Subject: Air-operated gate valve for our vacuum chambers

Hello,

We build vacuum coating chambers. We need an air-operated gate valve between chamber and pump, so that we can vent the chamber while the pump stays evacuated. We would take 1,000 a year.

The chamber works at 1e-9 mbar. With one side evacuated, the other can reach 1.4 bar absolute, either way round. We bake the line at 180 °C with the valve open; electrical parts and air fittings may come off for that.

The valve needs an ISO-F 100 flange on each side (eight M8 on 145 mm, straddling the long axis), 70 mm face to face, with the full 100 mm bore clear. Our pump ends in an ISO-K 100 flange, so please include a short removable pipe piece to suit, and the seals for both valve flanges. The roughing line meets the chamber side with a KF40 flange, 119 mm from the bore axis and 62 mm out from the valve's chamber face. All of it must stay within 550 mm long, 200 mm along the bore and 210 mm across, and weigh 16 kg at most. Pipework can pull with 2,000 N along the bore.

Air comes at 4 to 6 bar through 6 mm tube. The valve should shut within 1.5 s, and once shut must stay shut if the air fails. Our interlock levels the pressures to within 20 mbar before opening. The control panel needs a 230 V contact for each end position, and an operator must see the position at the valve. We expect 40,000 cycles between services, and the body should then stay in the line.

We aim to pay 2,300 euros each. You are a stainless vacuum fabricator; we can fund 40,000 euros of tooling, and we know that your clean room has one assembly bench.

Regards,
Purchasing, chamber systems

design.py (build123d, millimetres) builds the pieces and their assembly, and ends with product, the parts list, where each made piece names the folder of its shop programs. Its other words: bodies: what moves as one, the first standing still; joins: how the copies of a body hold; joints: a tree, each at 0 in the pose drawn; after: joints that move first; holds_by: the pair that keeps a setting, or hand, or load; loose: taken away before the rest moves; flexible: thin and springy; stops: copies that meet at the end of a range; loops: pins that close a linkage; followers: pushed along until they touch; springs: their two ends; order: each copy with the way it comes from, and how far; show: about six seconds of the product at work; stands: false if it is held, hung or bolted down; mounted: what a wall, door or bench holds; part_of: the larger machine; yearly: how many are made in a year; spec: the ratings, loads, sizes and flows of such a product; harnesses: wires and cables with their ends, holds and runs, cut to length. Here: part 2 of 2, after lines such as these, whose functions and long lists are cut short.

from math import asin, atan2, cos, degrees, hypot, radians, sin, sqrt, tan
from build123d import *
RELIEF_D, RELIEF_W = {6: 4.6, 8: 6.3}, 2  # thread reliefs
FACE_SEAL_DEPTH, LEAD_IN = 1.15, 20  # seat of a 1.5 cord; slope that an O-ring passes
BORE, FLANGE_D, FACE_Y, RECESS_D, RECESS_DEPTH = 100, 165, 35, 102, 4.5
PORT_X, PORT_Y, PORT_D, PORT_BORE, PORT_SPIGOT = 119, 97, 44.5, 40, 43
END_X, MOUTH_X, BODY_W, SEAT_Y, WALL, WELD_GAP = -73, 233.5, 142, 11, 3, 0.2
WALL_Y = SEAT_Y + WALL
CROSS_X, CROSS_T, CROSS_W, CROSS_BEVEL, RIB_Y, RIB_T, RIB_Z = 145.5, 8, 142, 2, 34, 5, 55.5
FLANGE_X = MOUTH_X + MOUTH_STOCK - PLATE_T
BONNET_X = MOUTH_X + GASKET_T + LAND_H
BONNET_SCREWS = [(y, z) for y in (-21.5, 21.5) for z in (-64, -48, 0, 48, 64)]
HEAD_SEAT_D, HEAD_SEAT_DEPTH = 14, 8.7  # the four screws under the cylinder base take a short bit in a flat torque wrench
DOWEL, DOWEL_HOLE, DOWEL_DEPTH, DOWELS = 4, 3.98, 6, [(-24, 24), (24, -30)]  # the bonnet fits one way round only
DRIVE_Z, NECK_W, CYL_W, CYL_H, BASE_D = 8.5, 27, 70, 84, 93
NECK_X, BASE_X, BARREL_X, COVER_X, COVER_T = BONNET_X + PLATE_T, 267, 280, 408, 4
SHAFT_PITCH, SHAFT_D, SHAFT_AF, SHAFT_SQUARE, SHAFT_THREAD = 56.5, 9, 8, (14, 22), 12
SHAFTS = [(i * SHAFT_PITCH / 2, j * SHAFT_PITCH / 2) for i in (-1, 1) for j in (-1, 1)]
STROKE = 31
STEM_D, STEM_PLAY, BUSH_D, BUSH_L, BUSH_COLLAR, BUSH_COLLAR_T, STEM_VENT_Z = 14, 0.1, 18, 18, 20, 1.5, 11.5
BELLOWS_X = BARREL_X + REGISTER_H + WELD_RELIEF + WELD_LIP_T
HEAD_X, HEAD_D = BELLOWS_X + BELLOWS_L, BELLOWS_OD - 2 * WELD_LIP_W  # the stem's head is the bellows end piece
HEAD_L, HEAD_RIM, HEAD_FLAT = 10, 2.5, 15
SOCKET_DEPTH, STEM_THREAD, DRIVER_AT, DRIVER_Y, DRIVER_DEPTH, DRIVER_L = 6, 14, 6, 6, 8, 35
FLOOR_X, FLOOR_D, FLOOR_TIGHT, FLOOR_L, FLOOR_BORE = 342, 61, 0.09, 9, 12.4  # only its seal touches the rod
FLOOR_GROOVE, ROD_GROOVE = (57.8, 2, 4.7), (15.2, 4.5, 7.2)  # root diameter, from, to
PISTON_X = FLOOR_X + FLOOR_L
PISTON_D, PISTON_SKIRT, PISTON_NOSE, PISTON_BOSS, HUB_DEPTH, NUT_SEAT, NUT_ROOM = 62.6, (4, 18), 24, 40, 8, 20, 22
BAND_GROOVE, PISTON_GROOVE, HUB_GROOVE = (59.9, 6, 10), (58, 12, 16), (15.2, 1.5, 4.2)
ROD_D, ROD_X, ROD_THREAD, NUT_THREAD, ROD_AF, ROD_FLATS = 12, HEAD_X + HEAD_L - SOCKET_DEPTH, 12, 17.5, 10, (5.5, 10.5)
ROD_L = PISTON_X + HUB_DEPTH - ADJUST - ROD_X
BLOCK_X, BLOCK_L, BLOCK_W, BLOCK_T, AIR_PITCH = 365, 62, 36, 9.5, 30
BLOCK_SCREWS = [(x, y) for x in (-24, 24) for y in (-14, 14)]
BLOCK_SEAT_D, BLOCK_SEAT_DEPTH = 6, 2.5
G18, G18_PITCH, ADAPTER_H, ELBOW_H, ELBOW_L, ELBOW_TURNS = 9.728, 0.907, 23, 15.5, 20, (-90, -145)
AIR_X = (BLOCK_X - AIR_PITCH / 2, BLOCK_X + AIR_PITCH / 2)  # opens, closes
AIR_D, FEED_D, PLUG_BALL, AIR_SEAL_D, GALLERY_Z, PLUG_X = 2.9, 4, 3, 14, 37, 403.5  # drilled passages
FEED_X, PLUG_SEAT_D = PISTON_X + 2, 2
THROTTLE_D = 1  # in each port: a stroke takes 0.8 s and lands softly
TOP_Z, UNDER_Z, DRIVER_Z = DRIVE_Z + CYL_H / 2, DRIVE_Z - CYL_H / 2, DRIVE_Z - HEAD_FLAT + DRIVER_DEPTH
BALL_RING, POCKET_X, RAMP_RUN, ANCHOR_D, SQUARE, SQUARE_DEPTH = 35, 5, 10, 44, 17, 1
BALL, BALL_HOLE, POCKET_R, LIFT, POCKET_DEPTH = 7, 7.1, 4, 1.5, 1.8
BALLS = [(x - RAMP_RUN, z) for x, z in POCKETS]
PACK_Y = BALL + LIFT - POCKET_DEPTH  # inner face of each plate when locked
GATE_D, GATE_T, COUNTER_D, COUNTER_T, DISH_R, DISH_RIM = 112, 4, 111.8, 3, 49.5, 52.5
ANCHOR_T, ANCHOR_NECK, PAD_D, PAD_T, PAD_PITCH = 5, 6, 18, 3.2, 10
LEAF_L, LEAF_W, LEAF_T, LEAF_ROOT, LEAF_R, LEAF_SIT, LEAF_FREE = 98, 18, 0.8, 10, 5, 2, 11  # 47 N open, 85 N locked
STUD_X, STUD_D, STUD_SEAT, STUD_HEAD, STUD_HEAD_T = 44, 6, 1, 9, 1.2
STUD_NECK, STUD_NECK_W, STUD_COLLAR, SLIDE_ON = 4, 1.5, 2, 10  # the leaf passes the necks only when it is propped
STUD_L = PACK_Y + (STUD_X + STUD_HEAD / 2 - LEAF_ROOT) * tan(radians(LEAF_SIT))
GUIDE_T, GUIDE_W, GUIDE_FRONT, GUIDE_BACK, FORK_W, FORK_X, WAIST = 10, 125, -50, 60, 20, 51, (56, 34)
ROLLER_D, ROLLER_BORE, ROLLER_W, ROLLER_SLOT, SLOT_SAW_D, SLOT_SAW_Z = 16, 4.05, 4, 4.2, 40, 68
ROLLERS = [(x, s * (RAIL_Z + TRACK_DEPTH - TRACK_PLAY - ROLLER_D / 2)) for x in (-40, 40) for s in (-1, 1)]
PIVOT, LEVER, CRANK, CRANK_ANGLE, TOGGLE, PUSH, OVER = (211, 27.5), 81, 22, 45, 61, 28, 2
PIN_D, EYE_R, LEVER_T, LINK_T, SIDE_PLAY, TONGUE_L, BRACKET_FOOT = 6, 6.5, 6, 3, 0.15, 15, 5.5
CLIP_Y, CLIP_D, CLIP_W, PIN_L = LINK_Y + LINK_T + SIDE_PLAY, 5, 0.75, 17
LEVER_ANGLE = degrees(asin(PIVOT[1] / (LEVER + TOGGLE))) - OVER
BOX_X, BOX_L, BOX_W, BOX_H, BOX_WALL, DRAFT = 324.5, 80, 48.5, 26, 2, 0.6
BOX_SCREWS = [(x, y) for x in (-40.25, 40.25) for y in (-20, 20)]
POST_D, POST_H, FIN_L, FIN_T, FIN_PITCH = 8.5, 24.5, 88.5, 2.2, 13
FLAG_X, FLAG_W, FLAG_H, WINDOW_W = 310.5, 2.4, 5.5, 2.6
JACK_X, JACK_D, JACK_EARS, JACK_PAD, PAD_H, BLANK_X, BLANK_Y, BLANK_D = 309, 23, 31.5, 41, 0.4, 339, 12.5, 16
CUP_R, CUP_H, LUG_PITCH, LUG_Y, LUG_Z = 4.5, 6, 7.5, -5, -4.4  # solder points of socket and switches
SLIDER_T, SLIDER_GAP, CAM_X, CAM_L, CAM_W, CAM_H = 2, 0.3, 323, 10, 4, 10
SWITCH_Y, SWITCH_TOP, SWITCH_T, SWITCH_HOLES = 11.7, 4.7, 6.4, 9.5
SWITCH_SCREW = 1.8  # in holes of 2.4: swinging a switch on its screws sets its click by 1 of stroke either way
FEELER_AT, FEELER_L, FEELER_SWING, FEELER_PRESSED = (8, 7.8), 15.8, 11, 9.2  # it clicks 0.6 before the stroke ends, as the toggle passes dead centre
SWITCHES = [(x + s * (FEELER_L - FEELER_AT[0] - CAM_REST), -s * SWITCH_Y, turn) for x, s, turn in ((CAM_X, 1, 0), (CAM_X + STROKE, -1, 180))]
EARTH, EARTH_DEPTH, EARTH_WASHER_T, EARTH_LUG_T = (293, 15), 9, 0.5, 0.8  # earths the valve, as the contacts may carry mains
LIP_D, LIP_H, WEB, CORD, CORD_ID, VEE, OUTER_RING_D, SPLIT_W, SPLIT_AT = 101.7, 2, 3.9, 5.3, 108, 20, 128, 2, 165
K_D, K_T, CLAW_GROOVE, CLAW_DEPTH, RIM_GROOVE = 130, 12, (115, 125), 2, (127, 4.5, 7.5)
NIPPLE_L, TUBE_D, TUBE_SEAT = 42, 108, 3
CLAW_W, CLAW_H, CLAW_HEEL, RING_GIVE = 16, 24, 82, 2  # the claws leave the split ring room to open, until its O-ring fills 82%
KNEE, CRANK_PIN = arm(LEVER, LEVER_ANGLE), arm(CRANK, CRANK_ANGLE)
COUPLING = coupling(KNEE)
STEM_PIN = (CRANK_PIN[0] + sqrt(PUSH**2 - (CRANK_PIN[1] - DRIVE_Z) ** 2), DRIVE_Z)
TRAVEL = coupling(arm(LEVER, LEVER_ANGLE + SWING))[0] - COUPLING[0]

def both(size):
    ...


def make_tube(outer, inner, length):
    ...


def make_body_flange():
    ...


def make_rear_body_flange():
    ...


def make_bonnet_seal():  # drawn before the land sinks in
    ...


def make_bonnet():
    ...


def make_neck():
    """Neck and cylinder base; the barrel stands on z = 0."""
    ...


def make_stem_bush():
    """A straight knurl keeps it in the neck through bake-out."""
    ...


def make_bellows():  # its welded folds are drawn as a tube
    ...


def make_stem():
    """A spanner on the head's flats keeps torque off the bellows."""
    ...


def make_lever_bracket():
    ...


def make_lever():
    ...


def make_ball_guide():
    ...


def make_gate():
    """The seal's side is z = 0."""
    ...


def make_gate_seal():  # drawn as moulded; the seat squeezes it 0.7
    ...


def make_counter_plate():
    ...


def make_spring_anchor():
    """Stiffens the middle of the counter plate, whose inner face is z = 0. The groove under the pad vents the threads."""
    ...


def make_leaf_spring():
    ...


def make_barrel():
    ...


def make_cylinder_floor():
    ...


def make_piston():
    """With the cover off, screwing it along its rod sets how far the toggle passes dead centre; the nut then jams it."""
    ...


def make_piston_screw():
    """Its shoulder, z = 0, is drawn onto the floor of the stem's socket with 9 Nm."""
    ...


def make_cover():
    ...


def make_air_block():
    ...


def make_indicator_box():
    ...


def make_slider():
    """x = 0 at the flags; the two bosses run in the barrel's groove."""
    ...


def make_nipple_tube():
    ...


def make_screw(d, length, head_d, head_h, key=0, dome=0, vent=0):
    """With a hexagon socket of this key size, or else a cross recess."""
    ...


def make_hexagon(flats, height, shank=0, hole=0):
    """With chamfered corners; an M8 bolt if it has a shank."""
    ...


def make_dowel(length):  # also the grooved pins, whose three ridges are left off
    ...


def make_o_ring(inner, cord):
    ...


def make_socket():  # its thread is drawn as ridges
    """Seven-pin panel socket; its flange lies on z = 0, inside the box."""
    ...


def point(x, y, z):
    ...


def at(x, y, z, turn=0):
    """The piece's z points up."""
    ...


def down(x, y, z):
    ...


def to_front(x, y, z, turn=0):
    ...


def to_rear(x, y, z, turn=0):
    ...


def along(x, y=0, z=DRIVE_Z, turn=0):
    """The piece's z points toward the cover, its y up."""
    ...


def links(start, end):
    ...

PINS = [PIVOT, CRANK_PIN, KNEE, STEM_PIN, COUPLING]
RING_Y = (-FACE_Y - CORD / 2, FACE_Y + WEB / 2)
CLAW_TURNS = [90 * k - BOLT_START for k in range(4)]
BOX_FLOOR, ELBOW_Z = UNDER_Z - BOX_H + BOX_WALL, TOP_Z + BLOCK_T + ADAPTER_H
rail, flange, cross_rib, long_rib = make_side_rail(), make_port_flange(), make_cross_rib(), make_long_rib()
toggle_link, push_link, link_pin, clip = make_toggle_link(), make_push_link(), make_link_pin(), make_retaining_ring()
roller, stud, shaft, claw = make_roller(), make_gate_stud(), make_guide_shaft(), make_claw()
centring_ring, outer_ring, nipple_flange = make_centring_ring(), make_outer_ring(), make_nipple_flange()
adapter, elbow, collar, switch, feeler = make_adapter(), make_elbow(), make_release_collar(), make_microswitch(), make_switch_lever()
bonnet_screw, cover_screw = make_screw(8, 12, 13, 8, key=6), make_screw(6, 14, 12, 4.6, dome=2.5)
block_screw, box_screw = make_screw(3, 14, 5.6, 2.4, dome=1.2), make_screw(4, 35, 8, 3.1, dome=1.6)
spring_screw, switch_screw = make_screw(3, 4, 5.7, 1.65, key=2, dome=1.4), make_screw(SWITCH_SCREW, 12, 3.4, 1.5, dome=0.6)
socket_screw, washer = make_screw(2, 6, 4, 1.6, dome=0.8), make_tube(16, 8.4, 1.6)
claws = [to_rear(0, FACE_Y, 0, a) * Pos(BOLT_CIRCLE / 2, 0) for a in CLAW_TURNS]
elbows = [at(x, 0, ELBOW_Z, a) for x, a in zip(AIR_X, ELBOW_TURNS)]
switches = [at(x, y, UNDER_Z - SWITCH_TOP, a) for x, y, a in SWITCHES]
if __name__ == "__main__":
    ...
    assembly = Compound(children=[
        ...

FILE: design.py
        *[at(CROSS_X + CROSS_T, y, z - RIB_T / 2) * long_rib for y in (-RIB_Y, WALL_Y) for z in (-RIB_Z, RIB_Z)],  # Long rib
        along(FLANGE_X, 0, 0) * make_body_flange(),  # Body flange-1
        along(FLANGE_X, 0, 0) * make_rear_body_flange(),  # Rear body flange-1
        *[along(BONNET_X - 8, y, z) * make_dowel(12) for y, z in DOWELS],  # Locating pin
        along(MOUTH_X, 0, 0) * make_bonnet_seal(),  # Bonnet seal-1
        along(BONNET_X, 0, 0) * make_bonnet(),  # Bonnet-1
        *[along(NECK_X - HEAD_SEAT_DEPTH, y, z) * bonnet_screw for y, z in BONNET_SCREWS],  # Bonnet screw
        along(BARREL_X) * make_neck(),  # Neck-1
        along(BELLOWS_X - BUSH_L) * make_stem_bush(),  # Stem bush-1
        along(BELLOWS_X) * make_bellows(),  # Bellows-1
        along(HEAD_X) * make_stem(),  # Stem-1
        to_front(PIVOT[0], 0, PIVOT[1]) * make_lever_bracket(),  # Lever bracket-1
        to_front(PIVOT[0], LEVER_T / 2, PIVOT[1], 180 + LEVER_ANGLE) * make_lever(),  # Lever-1
        *[place * push_link for place in links(CRANK_PIN, STEM_PIN)],  # Push link
        *[place * toggle_link for place in links(COUPLING, KNEE)],  # Toggle link
        *[to_rear(x, 0, z) * link_pin for x, z in PINS],  # Link pin
        *[side(x, s * CLIP_Y, z) * clip for x, z in PINS for side, s in ((to_front, -1), (to_rear, 1))],  # Retaining ring
        to_front(0, 0, 0) * make_ball_guide(),  # Ball guide-1
        *[to_front(x, ROLLER_W / 2, z) * roller for x, z in ROLLERS],  # Roller
        *[to_front(x, GUIDE_T / 2, z) * make_dowel(GUIDE_T) for x, z in ROLLERS],  # Roller pin
        *[at(x, y, z) * Sphere(BALL / 2) for y in both(BALL) for x, z in BALLS],  # Locking ball
        to_front(0, PACK_Y + GATE_T, 0) * make_gate(),  # Gate-1
        to_front(0, PACK_Y + GATE_T, 0) * make_gate_seal(),  # Gate seal-1
        *[to_front(x, PACK_Y, 0) * stud for x in (-STUD_X, STUD_X)],  # Gate stud
        to_rear(0, -SEAT_Y, 0) * make_counter_plate(),  # Counter plate-1
        to_rear(0, -PACK_Y, 0) * make_spring_anchor(),  # Spring anchor-1
        to_rear(0, 0, 0) * make_leaf_spring(),  # Leaf spring-1
        *[to_rear(0, LEAF_T, z) * spring_screw for z in both(PAD_PITCH)],  # Spring screw
        *[along(BARREL_X, y, DRIVE_Z + z) * shaft for y, z in SHAFTS],  # Guide shaft
        along(BARREL_X) * make_barrel(),  # Barrel-1
        at(PLUG_X, 0, TOP_Z - PLUG_BALL / 2) * Sphere(PLUG_BALL / 2),  # Ball plug-1
        at(COVER_X - PLUG_BALL / 2, 0, DRIVE_Z + GALLERY_Z) * Sphere(PLUG_BALL / 2),  # Ball plug-2
        along(FLOOR_X) * make_cylinder_floor(),  # Cylinder floor-1
        along(FLOOR_X + sum(FLOOR_GROOVE[1:]) / 2) * make_o_ring(57.5, 2),  # Floor seal-1
        along(FLOOR_X + sum(ROD_GROOVE[1:]) / 2) * make_o_ring(11.5, 2),  # Rod seal-1
        along(ROD_X) * make_piston_screw(),  # Piston screw-1
        along(PISTON_X) * make_piston(),  # Piston-1
        along(PISTON_X + sum(PISTON_GROOVE[1:]) / 2) * make_o_ring(57.5, 3),  # Piston seal-1
        along(PISTON_X + BAND_GROOVE[1]) * make_tube(BAND_GROOVE[0] + 3, BAND_GROOVE[0], 4),  # Guide band-1
        along(PISTON_X + sum(HUB_GROOVE[1:]) / 2) * make_o_ring(11.5, 2),  # Hub seal-1
        along(PISTON_X + NUT_SEAT) * make_hexagon(13, 4, hole=8),  # Piston nut-1
        along(COVER_X - FACE_SEAL_DEPTH / 2) * make_o_ring(64, 1.5),  # Cover seal-1
        along(COVER_X) * make_cover(),  # Cover-1
        *[along(COVER_X + COVER_T, y, DRIVE_Z + z, 45) * cover_screw for y, z in SHAFTS],  # Cover screw
        at(BLOCK_X, 0, TOP_Z) * make_air_block(),  # Air block-1
        *[at(x, 0, TOP_Z + FACE_SEAL_DEPTH / 2) * make_o_ring(11, 1.5) for x in AIR_X],  # Block seal
        *[at(BLOCK_X + x, y, TOP_Z + BLOCK_T - BLOCK_SEAT_DEPTH) * block_screw for x, y in BLOCK_SCREWS],  # Block screw
        *[at(x, 0, TOP_Z + BLOCK_T, 30) * adapter for x in AIR_X],  # Adapter
        *[place * elbow for place in elbows],  # Elbow
        *[place * Location((ELBOW_L, 0, ELBOW_H), (0, 90, 0)) * collar for place in elbows],  # Release collar
        *[down(HEAD_X + DRIVER_AT, y, DRIVER_Z) * make_dowel(DRIVER_L) for y in both(2 * DRIVER_Y)],  # Driving pin
        at(FLAG_X, 0, UNDER_Z - SLIDER_GAP) * make_slider(),  # Slider-1
        down(*EARTH, UNDER_Z) * make_tube(8, 4.3, EARTH_WASHER_T),  # Earth washer-1
        down(*EARTH, UNDER_Z - EARTH_WASHER_T - EARTH_LUG_T) * make_screw(4, 8, 8, 3.1, dome=1.6),  # Earth screw-1
        at(BOX_X, 0, UNDER_Z) * make_indicator_box(),  # Indicator box-1
        *[down(BOX_X + x, y, UNDER_Z - POST_H) * box_screw for x, y in BOX_SCREWS],  # Box screw
        *[place * switch for place in switches],  # Microswitch
        *[place * Pos(*FEELER_AT, -SWITCH_T / 2) * Rot(0, 0, a - FEELER_SWING) * feeler for place, a in zip(switches, (FEELER_PRESSED, 0))],  # Switch lever
        *[place * Pos(x, 0) * switch_screw for place in switches for x in both(SWITCH_HOLES)],  # Switch screw
        at(JACK_X, 0, BOX_FLOOR) * make_socket(),  # Socket-1
        *[down(JACK_X + x, 0, UNDER_Z - BOX_H - PAD_H) * socket_screw for x in both(JACK_EARS)],  # Socket screw
        *[to_front(0, y, 0) * centring_ring for y in RING_Y],  # Centring ring
        *[to_front(0, y, 0) * make_o_ring(CORD_ID, CORD) for y in RING_Y],  # Flange seal
        *[to_front(0, y, 0, SPLIT_AT) * outer_ring for y in RING_Y],  # Outer ring
        to_rear(0, FACE_Y + WEB, 0) * nipple_flange,  # Nipple flange-1
        to_front(0, FACE_Y + WEB + NIPPLE_L, 0) * nipple_flange,  # Nipple flange-2
        to_rear(0, FACE_Y + WEB + K_T - TUBE_SEAT, 0) * make_nipple_tube(),  # Nipple tube-1
        *[place * Rot(90, 0, 0) * claw for place in claws],  # Claw
        *[place * Pos(0, 0, CLAW_H) * washer for place in claws],  # Washer
        *[place * Pos(0, 0, CLAW_H + 1.6) * make_hexagon(13, 5.3, shank=35) for place in claws],  # Claw bolt
    ])


def copies(name, last, first=1):
    return [f"{name}-{k}" for k in range(first, last + 1)]


def made(material, finish, *names, **more):
    return {n: {"folder": n.lower().replace(" ", "_"), "material": material, "finish": finish, **more} for n in names}


def thread(male, d, pitch, z0, z1, x=0, y=0):
    return {"male": male, "d": d, "pitch": pitch, "from": [x, y, z0], "to": [x, y, z1]}


def put(names, way=None, travel=40, **more):
    return {"put": [names] if isinstance(names, str) else names, **({"from": way, "travel": travel} if way else {}), **more}


def group(name, *steps):
    return {"group": name, "steps": list(steps)}


def pinned(place):
    return {"at": point(place[0], 0, place[1]), "axis": FRONT}


def on_switch(switch, *place):
    x, y, turn = SWITCHES[switch - 1]
    return list((at(x, y, UNDER_Z - SWITCH_TOP, turn) * Pos(*place)).position)


def wire(net, colour, switch, lug, cup, length):
    """From a lug of a microswitch to the socket's solder cup at this angle."""
    out = [cos(radians(cup)), sin(radians(cup)), 0]
    end = point(JACK_X + (CUP_R + 0.75) * out[0], (CUP_R + 0.75) * out[1], BOX_FLOOR + CUP_H - 0.5)
    return {"name": net, "after": "Switch screw-4", "runs": [["lug", length, "cup"]],
            "ends": {"lug": {"on": f"Microswitch-{switch}", "by": "solder", "at": on_switch(switch, lug * LUG_PITCH, LUG_Y, LUG_Z), "out": BELOW},
                     "cup": {"on": "Socket-1", "by": "solder", "at": end, "out": out}},
            "wires": [[net, "lug.1", "cup.1", f"AWG22 PTFE {colour}", 5]]}


LEFT, RIGHT, FRONT, REAR, BELOW, ABOVE = [-1, 0, 0], [1, 0, 0], [0, -1, 0], [0, 1, 0], [0, 0, -1], [0, 0, 1]
STEEL, RAMP_L = "stainless steel", hypot(RAMP_RUN, LIFT)
GATE = ["Gate-1", "Gate seal-1", *copies("Gate stud", 2)]
COUNTER = ["Counter plate-1", "Spring anchor-1", "Leaf spring-1", *copies("Spring screw", 2)]
DRIVE = ["Bonnet-1", "Neck-1", "Lever bracket-1", "Bellows-1", "Stem bush-1", "Stem-1", "Lever-1", "Ball guide-1", *copies("Driving pin", 2),
         *copies("Push link", 2), *copies("Toggle link", 2), *copies("Link pin", 5), *copies("Retaining ring", 10),
         *copies("Roller", 4), *copies("Roller pin", 4), *copies("Locking ball", 12)]
SWITCH_UNIT, ELBOW_UNIT = "subminiature microswitch with simulated roller lever, normally open, 250 V 5 A", "push-in swivel elbow R1/8 for 6 mm tube"
O_RINGS = {"Floor seal": "57.5x2", "Rod seal": "11.5x2", "Piston seal": "57.5x3", "Hub seal": "11.5x2",
           "Cover seal": "64x1.5", "Block seal": "11x1.5", "Flange seal": f"{CORD_ID}x{CORD}"}
STANDARD = {"Cover screw": "ISO7045 M6x14", "Block screw": "ISO7045 M3x14",
            "Box screw": "ISO7045 M4x35", "Spring screw": "ISO7380 M3x4",
            "Switch screw": f"TAPPING {SWITCH_SCREW}x12", "Piston nut": "ISO4035 M8", "Claw bolt": "ISO4017 M8x35",
            "Earth screw": "ISO7045 M4x8", "Washer": "ISO7089 M8", "Retaining ring": "DIN6799 5",
            "Locating pin": "ISO2338 4x12", "Roller pin": "ISO2338 4x10", "Locking ball": f"BALL {BALL}", "Ball plug": f"BALL {PLUG_BALL}"}
HARD = {"BALL": "stainless steel 440C", "DIN6799": "stainless spring steel 301"}

product = {
    "name": "Pneumatic UHV gate valve DN100",
    "yearly": 1000,
    "pieces": {
        **made("stainless steel 304", STEEL, "Front wall", "Rear wall", "Side rail", "End wall", "Port flange", "Side port", "Cross rib",
               "Long rib", "Body flange", "Rear body flange", "Bonnet", "Lever bracket", "Centring ring", "Nipple flange", "Nipple tube"),
        **made("stainless steel 304", STEEL, "Neck", threads=[thread(False, 6, 1, 0, BASE_X - BARREL_X, *s) for s in SHAFTS]),
        **made("stainless steel 303", STEEL, "Guide shaft", threads=[thread(True, 6, 1, -RELIEF_W, -SHAFT_THREAD)]),
        **made("stainless steel 303", STEEL, "Piston screw", threads=[thread(True, 8, 1.25, -RELIEF_W, -ROD_THREAD),
                                                                      thread(True, 8, 1.25, ROD_L + RELIEF_W, ROD_L + NUT_THREAD)]),
        **made("aluminium 6061-T6", "aluminium", "Piston", threads=[thread(False, 8, 1.25, HUB_DEPTH, NUT_SEAT)]),
        **made("stainless steel 316L", STEEL, "Stem", threads=[thread(False, 8, 1.25, HEAD_L - SOCKET_DEPTH, HEAD_L - SOCKET_DEPTH - STEM_THREAD)]),
        **made("stainless steel 316L", STEEL, "Bellows", "Lever", "Push link", "Toggle link", "Ball guide", "Gate", "Gate stud",
               "Counter plate", "Spring anchor"),
        **made("bronze CuAl10", "bronze", "Link pin"),  # runs dry in stainless eyes
        **made("stainless spring steel 301", STEEL, "Leaf spring", flexible=True),
        **made("phosphor bronze", "bronze", "End stop", "Stem bush", "Roller"),
        **made("copper OFHC", "silver", "Bonnet seal"),
        **made("rubber FKM", "black rubber", "Gate seal"),
        **made("aluminium 6063-T6", "#8c8f8a anodised", "Barrel"),
        **made("aluminium 6061-T6", "aluminium", "Cylinder floor", "Cover", "Outer ring", "Claw"),
        **made("aluminium 6061-T6", "black anodised", "Air block"),
        **made("PBT-GF30 V0", "black plastic", "Indicator box"),
        **made("acetal (POM)", "white plastic", "Slider"),
        **{name: {"bought": size, "material": HARD.get(size.split()[0], "stainless steel 304"), "finish": STEEL} for name, size in STANDARD.items()},
        **{name: {"bought": f"ORING {size}", "material": "rubber FKM"} for name, size in O_RINGS.items()},
        "Bonnet screw": {"bought": "ISO4762 M8x12", "material": "bolt steel 23MnB4", "finish": "blackened steel"},  # class 10.9, at 20 Nm
        "Socket screw": {"bought": "ISO7045 M2x6", "material": "brass", "finish": "brass"},
        "Stop screw": {"bought": "vented cap screw ISO 4762 M4x10, silvered", "material": "stainless steel 304", "finish": STEEL, "grams": 2,
                       "threads": [thread(True, 4, 0.7, 0, -10)]},
        **{name: {"bought": size, "material": "stainless steel 304", "finish": STEEL, "grams": grams} for name, size, grams in (
            ("Driving pin", "grooved pin ISO 8740 4x35", 3.5), ("Stop shim", "shim washer DIN 988 5x10x1", 0.5), ("Earth washer", "toothed washer DIN 6798 M4", 0.2))},
        "Guide band": {"bought": "PTFE piston guide strip 4 x 1.5", "material": "PTFE", "finish": "brown plastic", "grams": 3, "flexible": True},
        "Adapter": {"bought": "hexagon extension R1/8 x G1/8", "material": "brass", "finish": "brass", "grams": 22,
                    "threads": [thread(True, G18, G18_PITCH, 3, -6), thread(False, G18, G18_PITCH, ADAPTER_H, ADAPTER_H - 8)]},
        "Elbow": {"bought": ELBOW_UNIT, "material": "PBT", "finish": "black plastic", "grams": 8, "threads": [thread(True, G18, G18_PITCH, 0, -6)]},
        "Release collar": {"bought": ELBOW_UNIT, "material": "acetal (POM)", "finish": "#f0641e plastic", "grams": 1},
        "Microswitch": {"bought": SWITCH_UNIT, "material": "PBT", "finish": "black plastic", "grams": 2},
        "Switch lever": {"bought": SWITCH_UNIT, "material": "stainless spring steel 301", "finish": STEEL, "grams": 0.2},
        "Socket": {"bought": "round panel socket, 6 pins and earth, 250 V 5 A, with M2 inserts", "material": "PBT", "finish": "black plastic", "grams": 14,
                   "threads": [thread(False, 2, 0.4, 0, 4, x) for x in both(JACK_EARS)]},
    },
    "bodies": {
        "housing": ["Rear wall-1"],
        "stem": ["Stem-1", "Piston screw-1", "Piston-1", "Piston seal-1", "Guide band-1", "Hub seal-1", "Piston nut-1",
                 *copies("Driving pin", 2), "Slider-1", "Link pin-4", *copies("Retaining ring", 8, 7)],
        "push links": copies("Push link", 2),
        "lever": ["Lever-1", *copies("Link pin", 3, 2), *copies("Retaining ring", 6, 3)],
        "toggle links": copies("Toggle link", 2),
        # The balls roll loose in their holes, and the link pins turn freely in all their eyes
        "guide": ["Ball guide-1", *copies("Roller pin", 4), *copies("Locking ball", 12), "Link pin-5", *copies("Retaining ring", 10, 9)],
        "gate": GATE,
        "counter plate": COUNTER,
        **{f"roller {k}": [f"Roller-{k}"] for k in range(1, 5)},
        **{f"switch {k}": [f"Switch lever-{k}"] for k in (1, 2)},
        "front ring": ["Centring ring-1", "Flange seal-1", "Outer ring-1"],
    },
    "joins": [
        # TIG: tight seams on the vacuum side, the last with a lance through the mouth; stitches outside.
        # The seams of rails and body flanges are carried across the mouth's end face, fused 2 deep, before that is ground
        *[[wall, other, "weld"] for wall in ("Front wall-1", "Rear wall-1") for other in ("Side rail-1", "Side rail-2", "End wall-1")],
        *[[rail, "End wall-1", "weld"] for rail in copies("Side rail", 2)],
        *[["Front wall-1", other, "weld"] for other in ("Port flange-1", "Side port-1", "Body flange-1", "Cross rib-1", "Long rib-1", "Long rib-2")],
        *[["Rear wall-1", other, "weld"] for other in ("Port flange-2", "Rear body flange-1", "Cross rib-2", "Long rib-3", "Long rib-4")],
        *[[rib, other, "weld"] for rib in copies("Long rib", 2) for other in ("Body flange-1", "Cross rib-1")],
        *[[rib, other, "weld"] for rib in copies("Long rib", 4, 3) for other in ("Rear body flange-1", "Cross rib-2")],
        *[["Bonnet-1", other, "weld"] for other in ("Neck-1", "Lever bracket-1")],
        ["Bellows-1", "Neck-1", "weld"],  # by laser, rim to lip; its other rim is welded so to the stem's lip, in another body
        *[["Nipple tube-1", other, "weld"] for other in copies("Nipple flange", 2)],
        *[["Gate-1", other, "weld"] for other in copies("Gate stud", 2)],
        ["Spring anchor-1", "Counter plate-1", "weld"],
        ["Gate seal-1", "Gate-1", "overmould"],
        # The O-ring is stretched into one vee, and the split ring springs over it
        *[[f"Flange seal-{k}", f"{ring}-{k}", "snap"] for k in (1, 2) for ring in ("Centring ring", "Outer ring")],
        ["Stem bush-1", "Neck-1", "press"], ["Cylinder floor-1", "Barrel-1", "press"],
        ["Locating pin-1", "Body flange-1", "press"], ["Locating pin-2", "Rear body flange-1", "press"],
        *[[pin, "Ball guide-1", "press"] for pin in copies("Roller pin", 4)],
        *[[pin, other, "press"] for pin in copies("Driving pin", 2) for other in ("Stem-1", "Slider-1")],
        *[[ball, "Barrel-1", "press"] for ball in copies("Ball plug", 2)],
    ],
    "joints": [
        # Shut, the toggle holds past dead centre; open, air holds it, and without air only the seals' friction
        {"name": "stroke", "type": "slide", "on": "housing", "moves": "stem", "at": point(BARREL_X, 0, DRIVE_Z), "axis": RIGHT,
         "range": [0, STROKE], "holds_by": ["Piston seal-1", "Barrel-1"]},
        {"name": "push", "type": "hinge", "on": "stem", "moves": "push links", **pinned(STEM_PIN)},
        {"name": "lever", "type": "hinge", "on": "housing", "moves": "lever", **pinned(PIVOT)},
        {"name": "knee", "type": "hinge", "on": "lever", "moves": "toggle links", **pinned(KNEE)},
        {"name": "travel", "type": "slide", "on": "housing", "moves": "guide", "at": point(0, 0, 0), "axis": RIGHT},
        # The plates have no slides: the leaf spring keeps their grooves on the rolling balls
        *[{"name": f"{body} ramp", "type": "slide", "on": "guide", "moves": body, "at": point(0, side * PACK_Y, 0),
           "axis": [-RAMP_RUN / RAMP_L, -side * LIFT / RAMP_L, 0], "range": [-0.15, RAMP_L]} for body, side in (("gate", 1), ("counter plate", -1))],
        *[{"name": f"roller {k}", "type": "hinge", "on": "guide", "moves": f"roller {k}", **pinned(place)} for k, place in enumerate(ROLLERS, 1)],
        *[{"name": f"switch {k}", "type": "hinge", "on": "housing", "moves": f"switch {k}", "axis": BELOW, "range": [free - FEELER_SWING - 0.3, free],
           "at": on_switch(k, *FEELER_AT, -SWITCH_T / 2)} for k, free in ((1, FEELER_PRESSED), (2, 0))],
        {"name": "front ring", "type": "slide", "on": "housing", "moves": "front ring", "at": point(0, -FACE_Y, 0), "axis": FRONT, "range": [0, 20], "loose": True},
    ],
    "loops": [{"between": ["push links", "lever"], **pinned(CRANK_PIN)}, {"between": ["toggle links", "guide"], **pinned(COUPLING)}],
    "stops": [{"joint": "stroke", "at": 0, "between": ["Piston-1", "Cylinder floor-1"]},
              {"joint": "stroke", "at": STROKE, "between": ["Piston-1", "Cover-1"]}],
    "followers": [{"joint": "gate ramp", "between": ["Gate-1", "End stop-1"], "toward": 1},
                  {"joint": "counter plate ramp", "between": ["Counter plate-1", "End stop-1"], "toward": 1},
                  *[{"joint": f"switch {k}", "between": [f"Switch lever-{k}", "Slider-1"], "toward": 1} for k in (1, 2)]],
    "springs": [{"copy": "Bellows-1", "from": ["housing", point(BELLOWS_X, 0, DRIVE_Z)], "to": ["stem", point(HEAD_X, 0, DRIVE_Z)]},
                # Its other arm pulls on the other stud
                {"copy": "Leaf spring-1", "from": ["counter plate", point(0, 0, 0)], "to": ["gate", point(STUD_X, PACK_Y - STUD_L, 0)]}],
    "harnesses": [wire("Closed COM", "brown", 1, -1, 300, 19), wire("Closed NO", "red", 1, 0, 0, 27),
                  wire("Open COM", "white", 2, -1, 120, 66), wire("Open NO", "blue", 2, 0, 60, 46),
                  {"name": "Earth", "after": "Earth screw-1", "wires": [["PE", "stud.1", "cup.1", "AWG20 PTFE green-yellow"]],
                   "ends": {"stud": {"on": "Earth screw-1", "by": "ring M4", "at": point(*EARTH, UNDER_Z - EARTH_WASHER_T), "out": FRONT, "row": BELOW},
                            "cup": {"on": "Socket-1", "by": "solder", "at": point(JACK_X, 0, BOX_FLOOR + CUP_H), "out": ABOVE}},
                   "runs": [["stud", 65, point(EARTH[0], -EARTH[1], UNDER_Z - BOX_H / 2), "cup"]]}],
    "order": [
        put("Bonnet-1"), put("Neck-1", RIGHT), put("Lever bracket-1", LEFT), put("Stem bush-1", RIGHT),
        group("stem", put("Stem-1"), put(copies("Driving pin", 2), BELOW)), put("Bellows-1", RIGHT), put("@stem", RIGHT, 100),
        put("Lever-1", LEFT), put(["Push link-1", "Toggle link-1"], FRONT), put(["Push link-2", "Toggle link-2"], REAR),
        put(copies("Link pin", 4), FRONT),
        group("gate", put("Gate-1"), put(copies("Gate stud", 2), FRONT), put("Gate seal-1", REAR)),
        group("pack", put("Ball guide-1"), put(["Roller-1", "Roller-3"], BELOW), put(["Roller-2", "Roller-4"], ABOVE),
              put(copies("Roller pin", 4), REAR),
              group("counter", put("Counter plate-1"), put("Spring anchor-1", REAR), put("Leaf spring-1", REAR), put(copies("Spring screw", 2), REAR)),
              put("@counter", FRONT), put(copies("Locking ball", 6), REAR), put(copies("Locking ball", 12, 7), REAR),
              put("@gate", path=[[-SLIDE_ON, 0, 0], [0, 30, 0]])),  # a tool props the leaf's ends meanwhile
        put("@pack", LEFT), put("Link pin-5", FRONT), put(copies("Retaining ring", 10), LEFT, 9),
        group("housing", put("Rear wall-1"), put("Port flange-2", REAR), put("End wall-1", FRONT), put(copies("Side rail", 2), FRONT),
              group("front", put("Front wall-1"), put(["Port flange-1", "Side port-1"], FRONT)),
              put("@front", FRONT), put(["Body flange-1", "Cross rib-1"], FRONT), put(["Rear body flange-1", "Cross rib-2"], REAR),
              put(copies("Long rib", 2), FRONT), put(copies("Long rib", 4, 3), REAR),
              group("stop", put("Stop screw-1"), put("End stop-1", LEFT), put("Stop shim-1", LEFT)),  # on the tip of a long key, with the mouth down
              put("@stop", RIGHT, 320), put(copies("Locating pin", 2), RIGHT), put("Bonnet seal-1", RIGHT)),
        # The spring keeps the pack thin until it meets the end stop
        put("@housing", LEFT, 320, aside={c: shift for some, shift in ((GATE, [0, -LIFT, 0]), (COUNTER, [0, LIFT, 0]), (DRIVE, [RAMP_RUN, 0, 0])) for c in some}),
        put(copies("Bonnet screw", 5), path=[[21, 0, 0], [0, -30, 0]]), put(copies("Bonnet screw", 10, 6), path=[[21, 0, 0], [0, 30, 0]]),
        put("Piston screw-1", RIGHT), put(copies("Guide shaft", 4), RIGHT),
        group("floor", put("Cylinder floor-1"), put(["Floor seal-1", "Rod seal-1"], LEFT)),
        group("barrel", put("Barrel-1"), put("Ball plug-1", ABOVE), put("Ball plug-2", RIGHT), put("@floor", RIGHT, 90)),
        put("@barrel", RIGHT, 140),
        group("piston", put("Piston-1"), put(["Hub seal-1", "Piston seal-1"], LEFT), put("Guide band-1", in_place="wound")),
        put("@piston", RIGHT, 70), put("Piston nut-1", RIGHT, 50),
        put("Cover seal-1", RIGHT), put("Cover-1", RIGHT), put(copies("Cover screw", 4), RIGHT),
        put(copies("Block seal", 2), ABOVE), put("Air block-1", ABOVE), put(copies("Block screw", 4), ABOVE), put(copies("Adapter", 2), ABOVE),
        *[put([f"Elbow-{k}", f"Release collar-{k}"], ABOVE) for k in (1, 2)],
        put("Slider-1", BELOW),
        group("indicator", put("Indicator box-1"), put("Socket-1", ABOVE, 50), put(copies("Socket screw", 2), BELOW),
              *[put([f"Microswitch-{k}", f"Switch lever-{k}"], ABOVE) for k in (1, 2)], put(copies("Switch screw", 4), ABOVE)),
        put("Earth washer-1", BELOW), put("Earth screw-1", BELOW), put("@indicator", BELOW), put(copies("Box screw", 4), BELOW),
        *[group(f"ring {k}", put(f"Centring ring-{k}"), put(f"Flange seal-{k}", FRONT), put(f"Outer ring-{k}", FRONT)) for k in (1, 2)],

        group("nipple", put("Nipple flange-1"), put("Nipple tube-1", REAR), put("Nipple flange-2", REAR)),
        put("@ring 2", REAR), put("@nipple", REAR),
        *[put(name, path=[[0, 3, 0], [30 * cos(radians(a)), 0, -30 * sin(radians(a))]])
          for k, a in enumerate(CLAW_TURNS, 1) for name in (f"Claw-{k}", f"Washer-{k}")],
        put(copies("Claw bolt", 4), REAR, 60), put("@ring 1", FRONT),
    ],
    "show": [{"move": {"stroke": STROKE}, "seconds": 2.5}, {"move": {"stroke": STROKE}, "seconds": 1}, {"move": {"stroke": 0}, "seconds": 2.5}],
    "stands": False,
    "mounted": ["Port flange-1"],  # in use the line holds the nipple too, and squeezes the front ring
    "part_of": "vacuum system",
    "spec": {
        "mates": [["Port flange-1", "ISO-F100 flange", point(0, -FACE_Y, 0), FRONT], ["Port flange-2", "ISO-F100 flange", point(0, FACE_Y, 0), REAR],
                  ["Nipple flange-2", "ISO-K100 flange", point(0, FACE_Y + WEB + NIPPLE_L, 0), REAR],
                  ["Side port-1", "KF40 flange", point(PORT_X, -PORT_Y, 0), FRONT], ["Centring ring-1", "ISO100 ring"], ["Air block-1", "G1/8"]],
        "vacuum": ["Front wall-1", "Rear wall-1", *copies("Side rail", 2), "End wall-1", *copies("Port flange", 2), "Side port-1",
                   "Bonnet seal-1", "End stop-1", "Stop shim-1", "Stop screw-1", *GATE, *COUNTER, *[c for c in DRIVE if "Driving pin" not in c],
                   *copies("Centring ring", 2), *copies("Flange seal", 2), *copies("Nipple flange", 2), "Nipple tube-1"],
        # 1.6 bar is absolute; the body bakes at 250 C when open; indicator and elbows bear 80 C, and are cooled or taken off for it
        "mbar": 1e-10, "bake_c": 200, "bar": 1.6, "size": [499, 178, 187], "grams": 14000,
        "flows": [{"of": "vacuum", "bar": 1.6, "in": point(0, -FACE_Y + 5, 0), "out": point(0, FACE_Y - 5, 0),
                   "open": {"stroke": STROKE}, "shut": {"stroke": 0}, "bore": BORE},
                  *[{"of": "air", "bar": 7, "in": point(x, 0, ELBOW_Z), "out": point(room, 0, DRIVE_Z + 26), "bore": THROTTLE_D}
                    for x, room in zip(AIR_X, (FEED_X, PLUG_X))]],
        # At 4 bar: 200 N anywhere on the way, and the 700 N that lock it when dry (2.4 bar) only near dead centre
        "work": [{"drive": "stroke", "by": "fluid", "out": "travel", "travel": round(TRAVEL), "newtons": 200, "rated": 1200}],
        # The flanges also bear 100 Nm of bending in place of the pull
        "loads": [*[{"on": "Gate-1", "newtons": 1400, "way": way} for way in (FRONT, REAR)],
                  {"on": "Port flange-2", "newtons": 2500, "way": REAR}, {"in": "Barrel-1", "bar": 7}],
    },
}
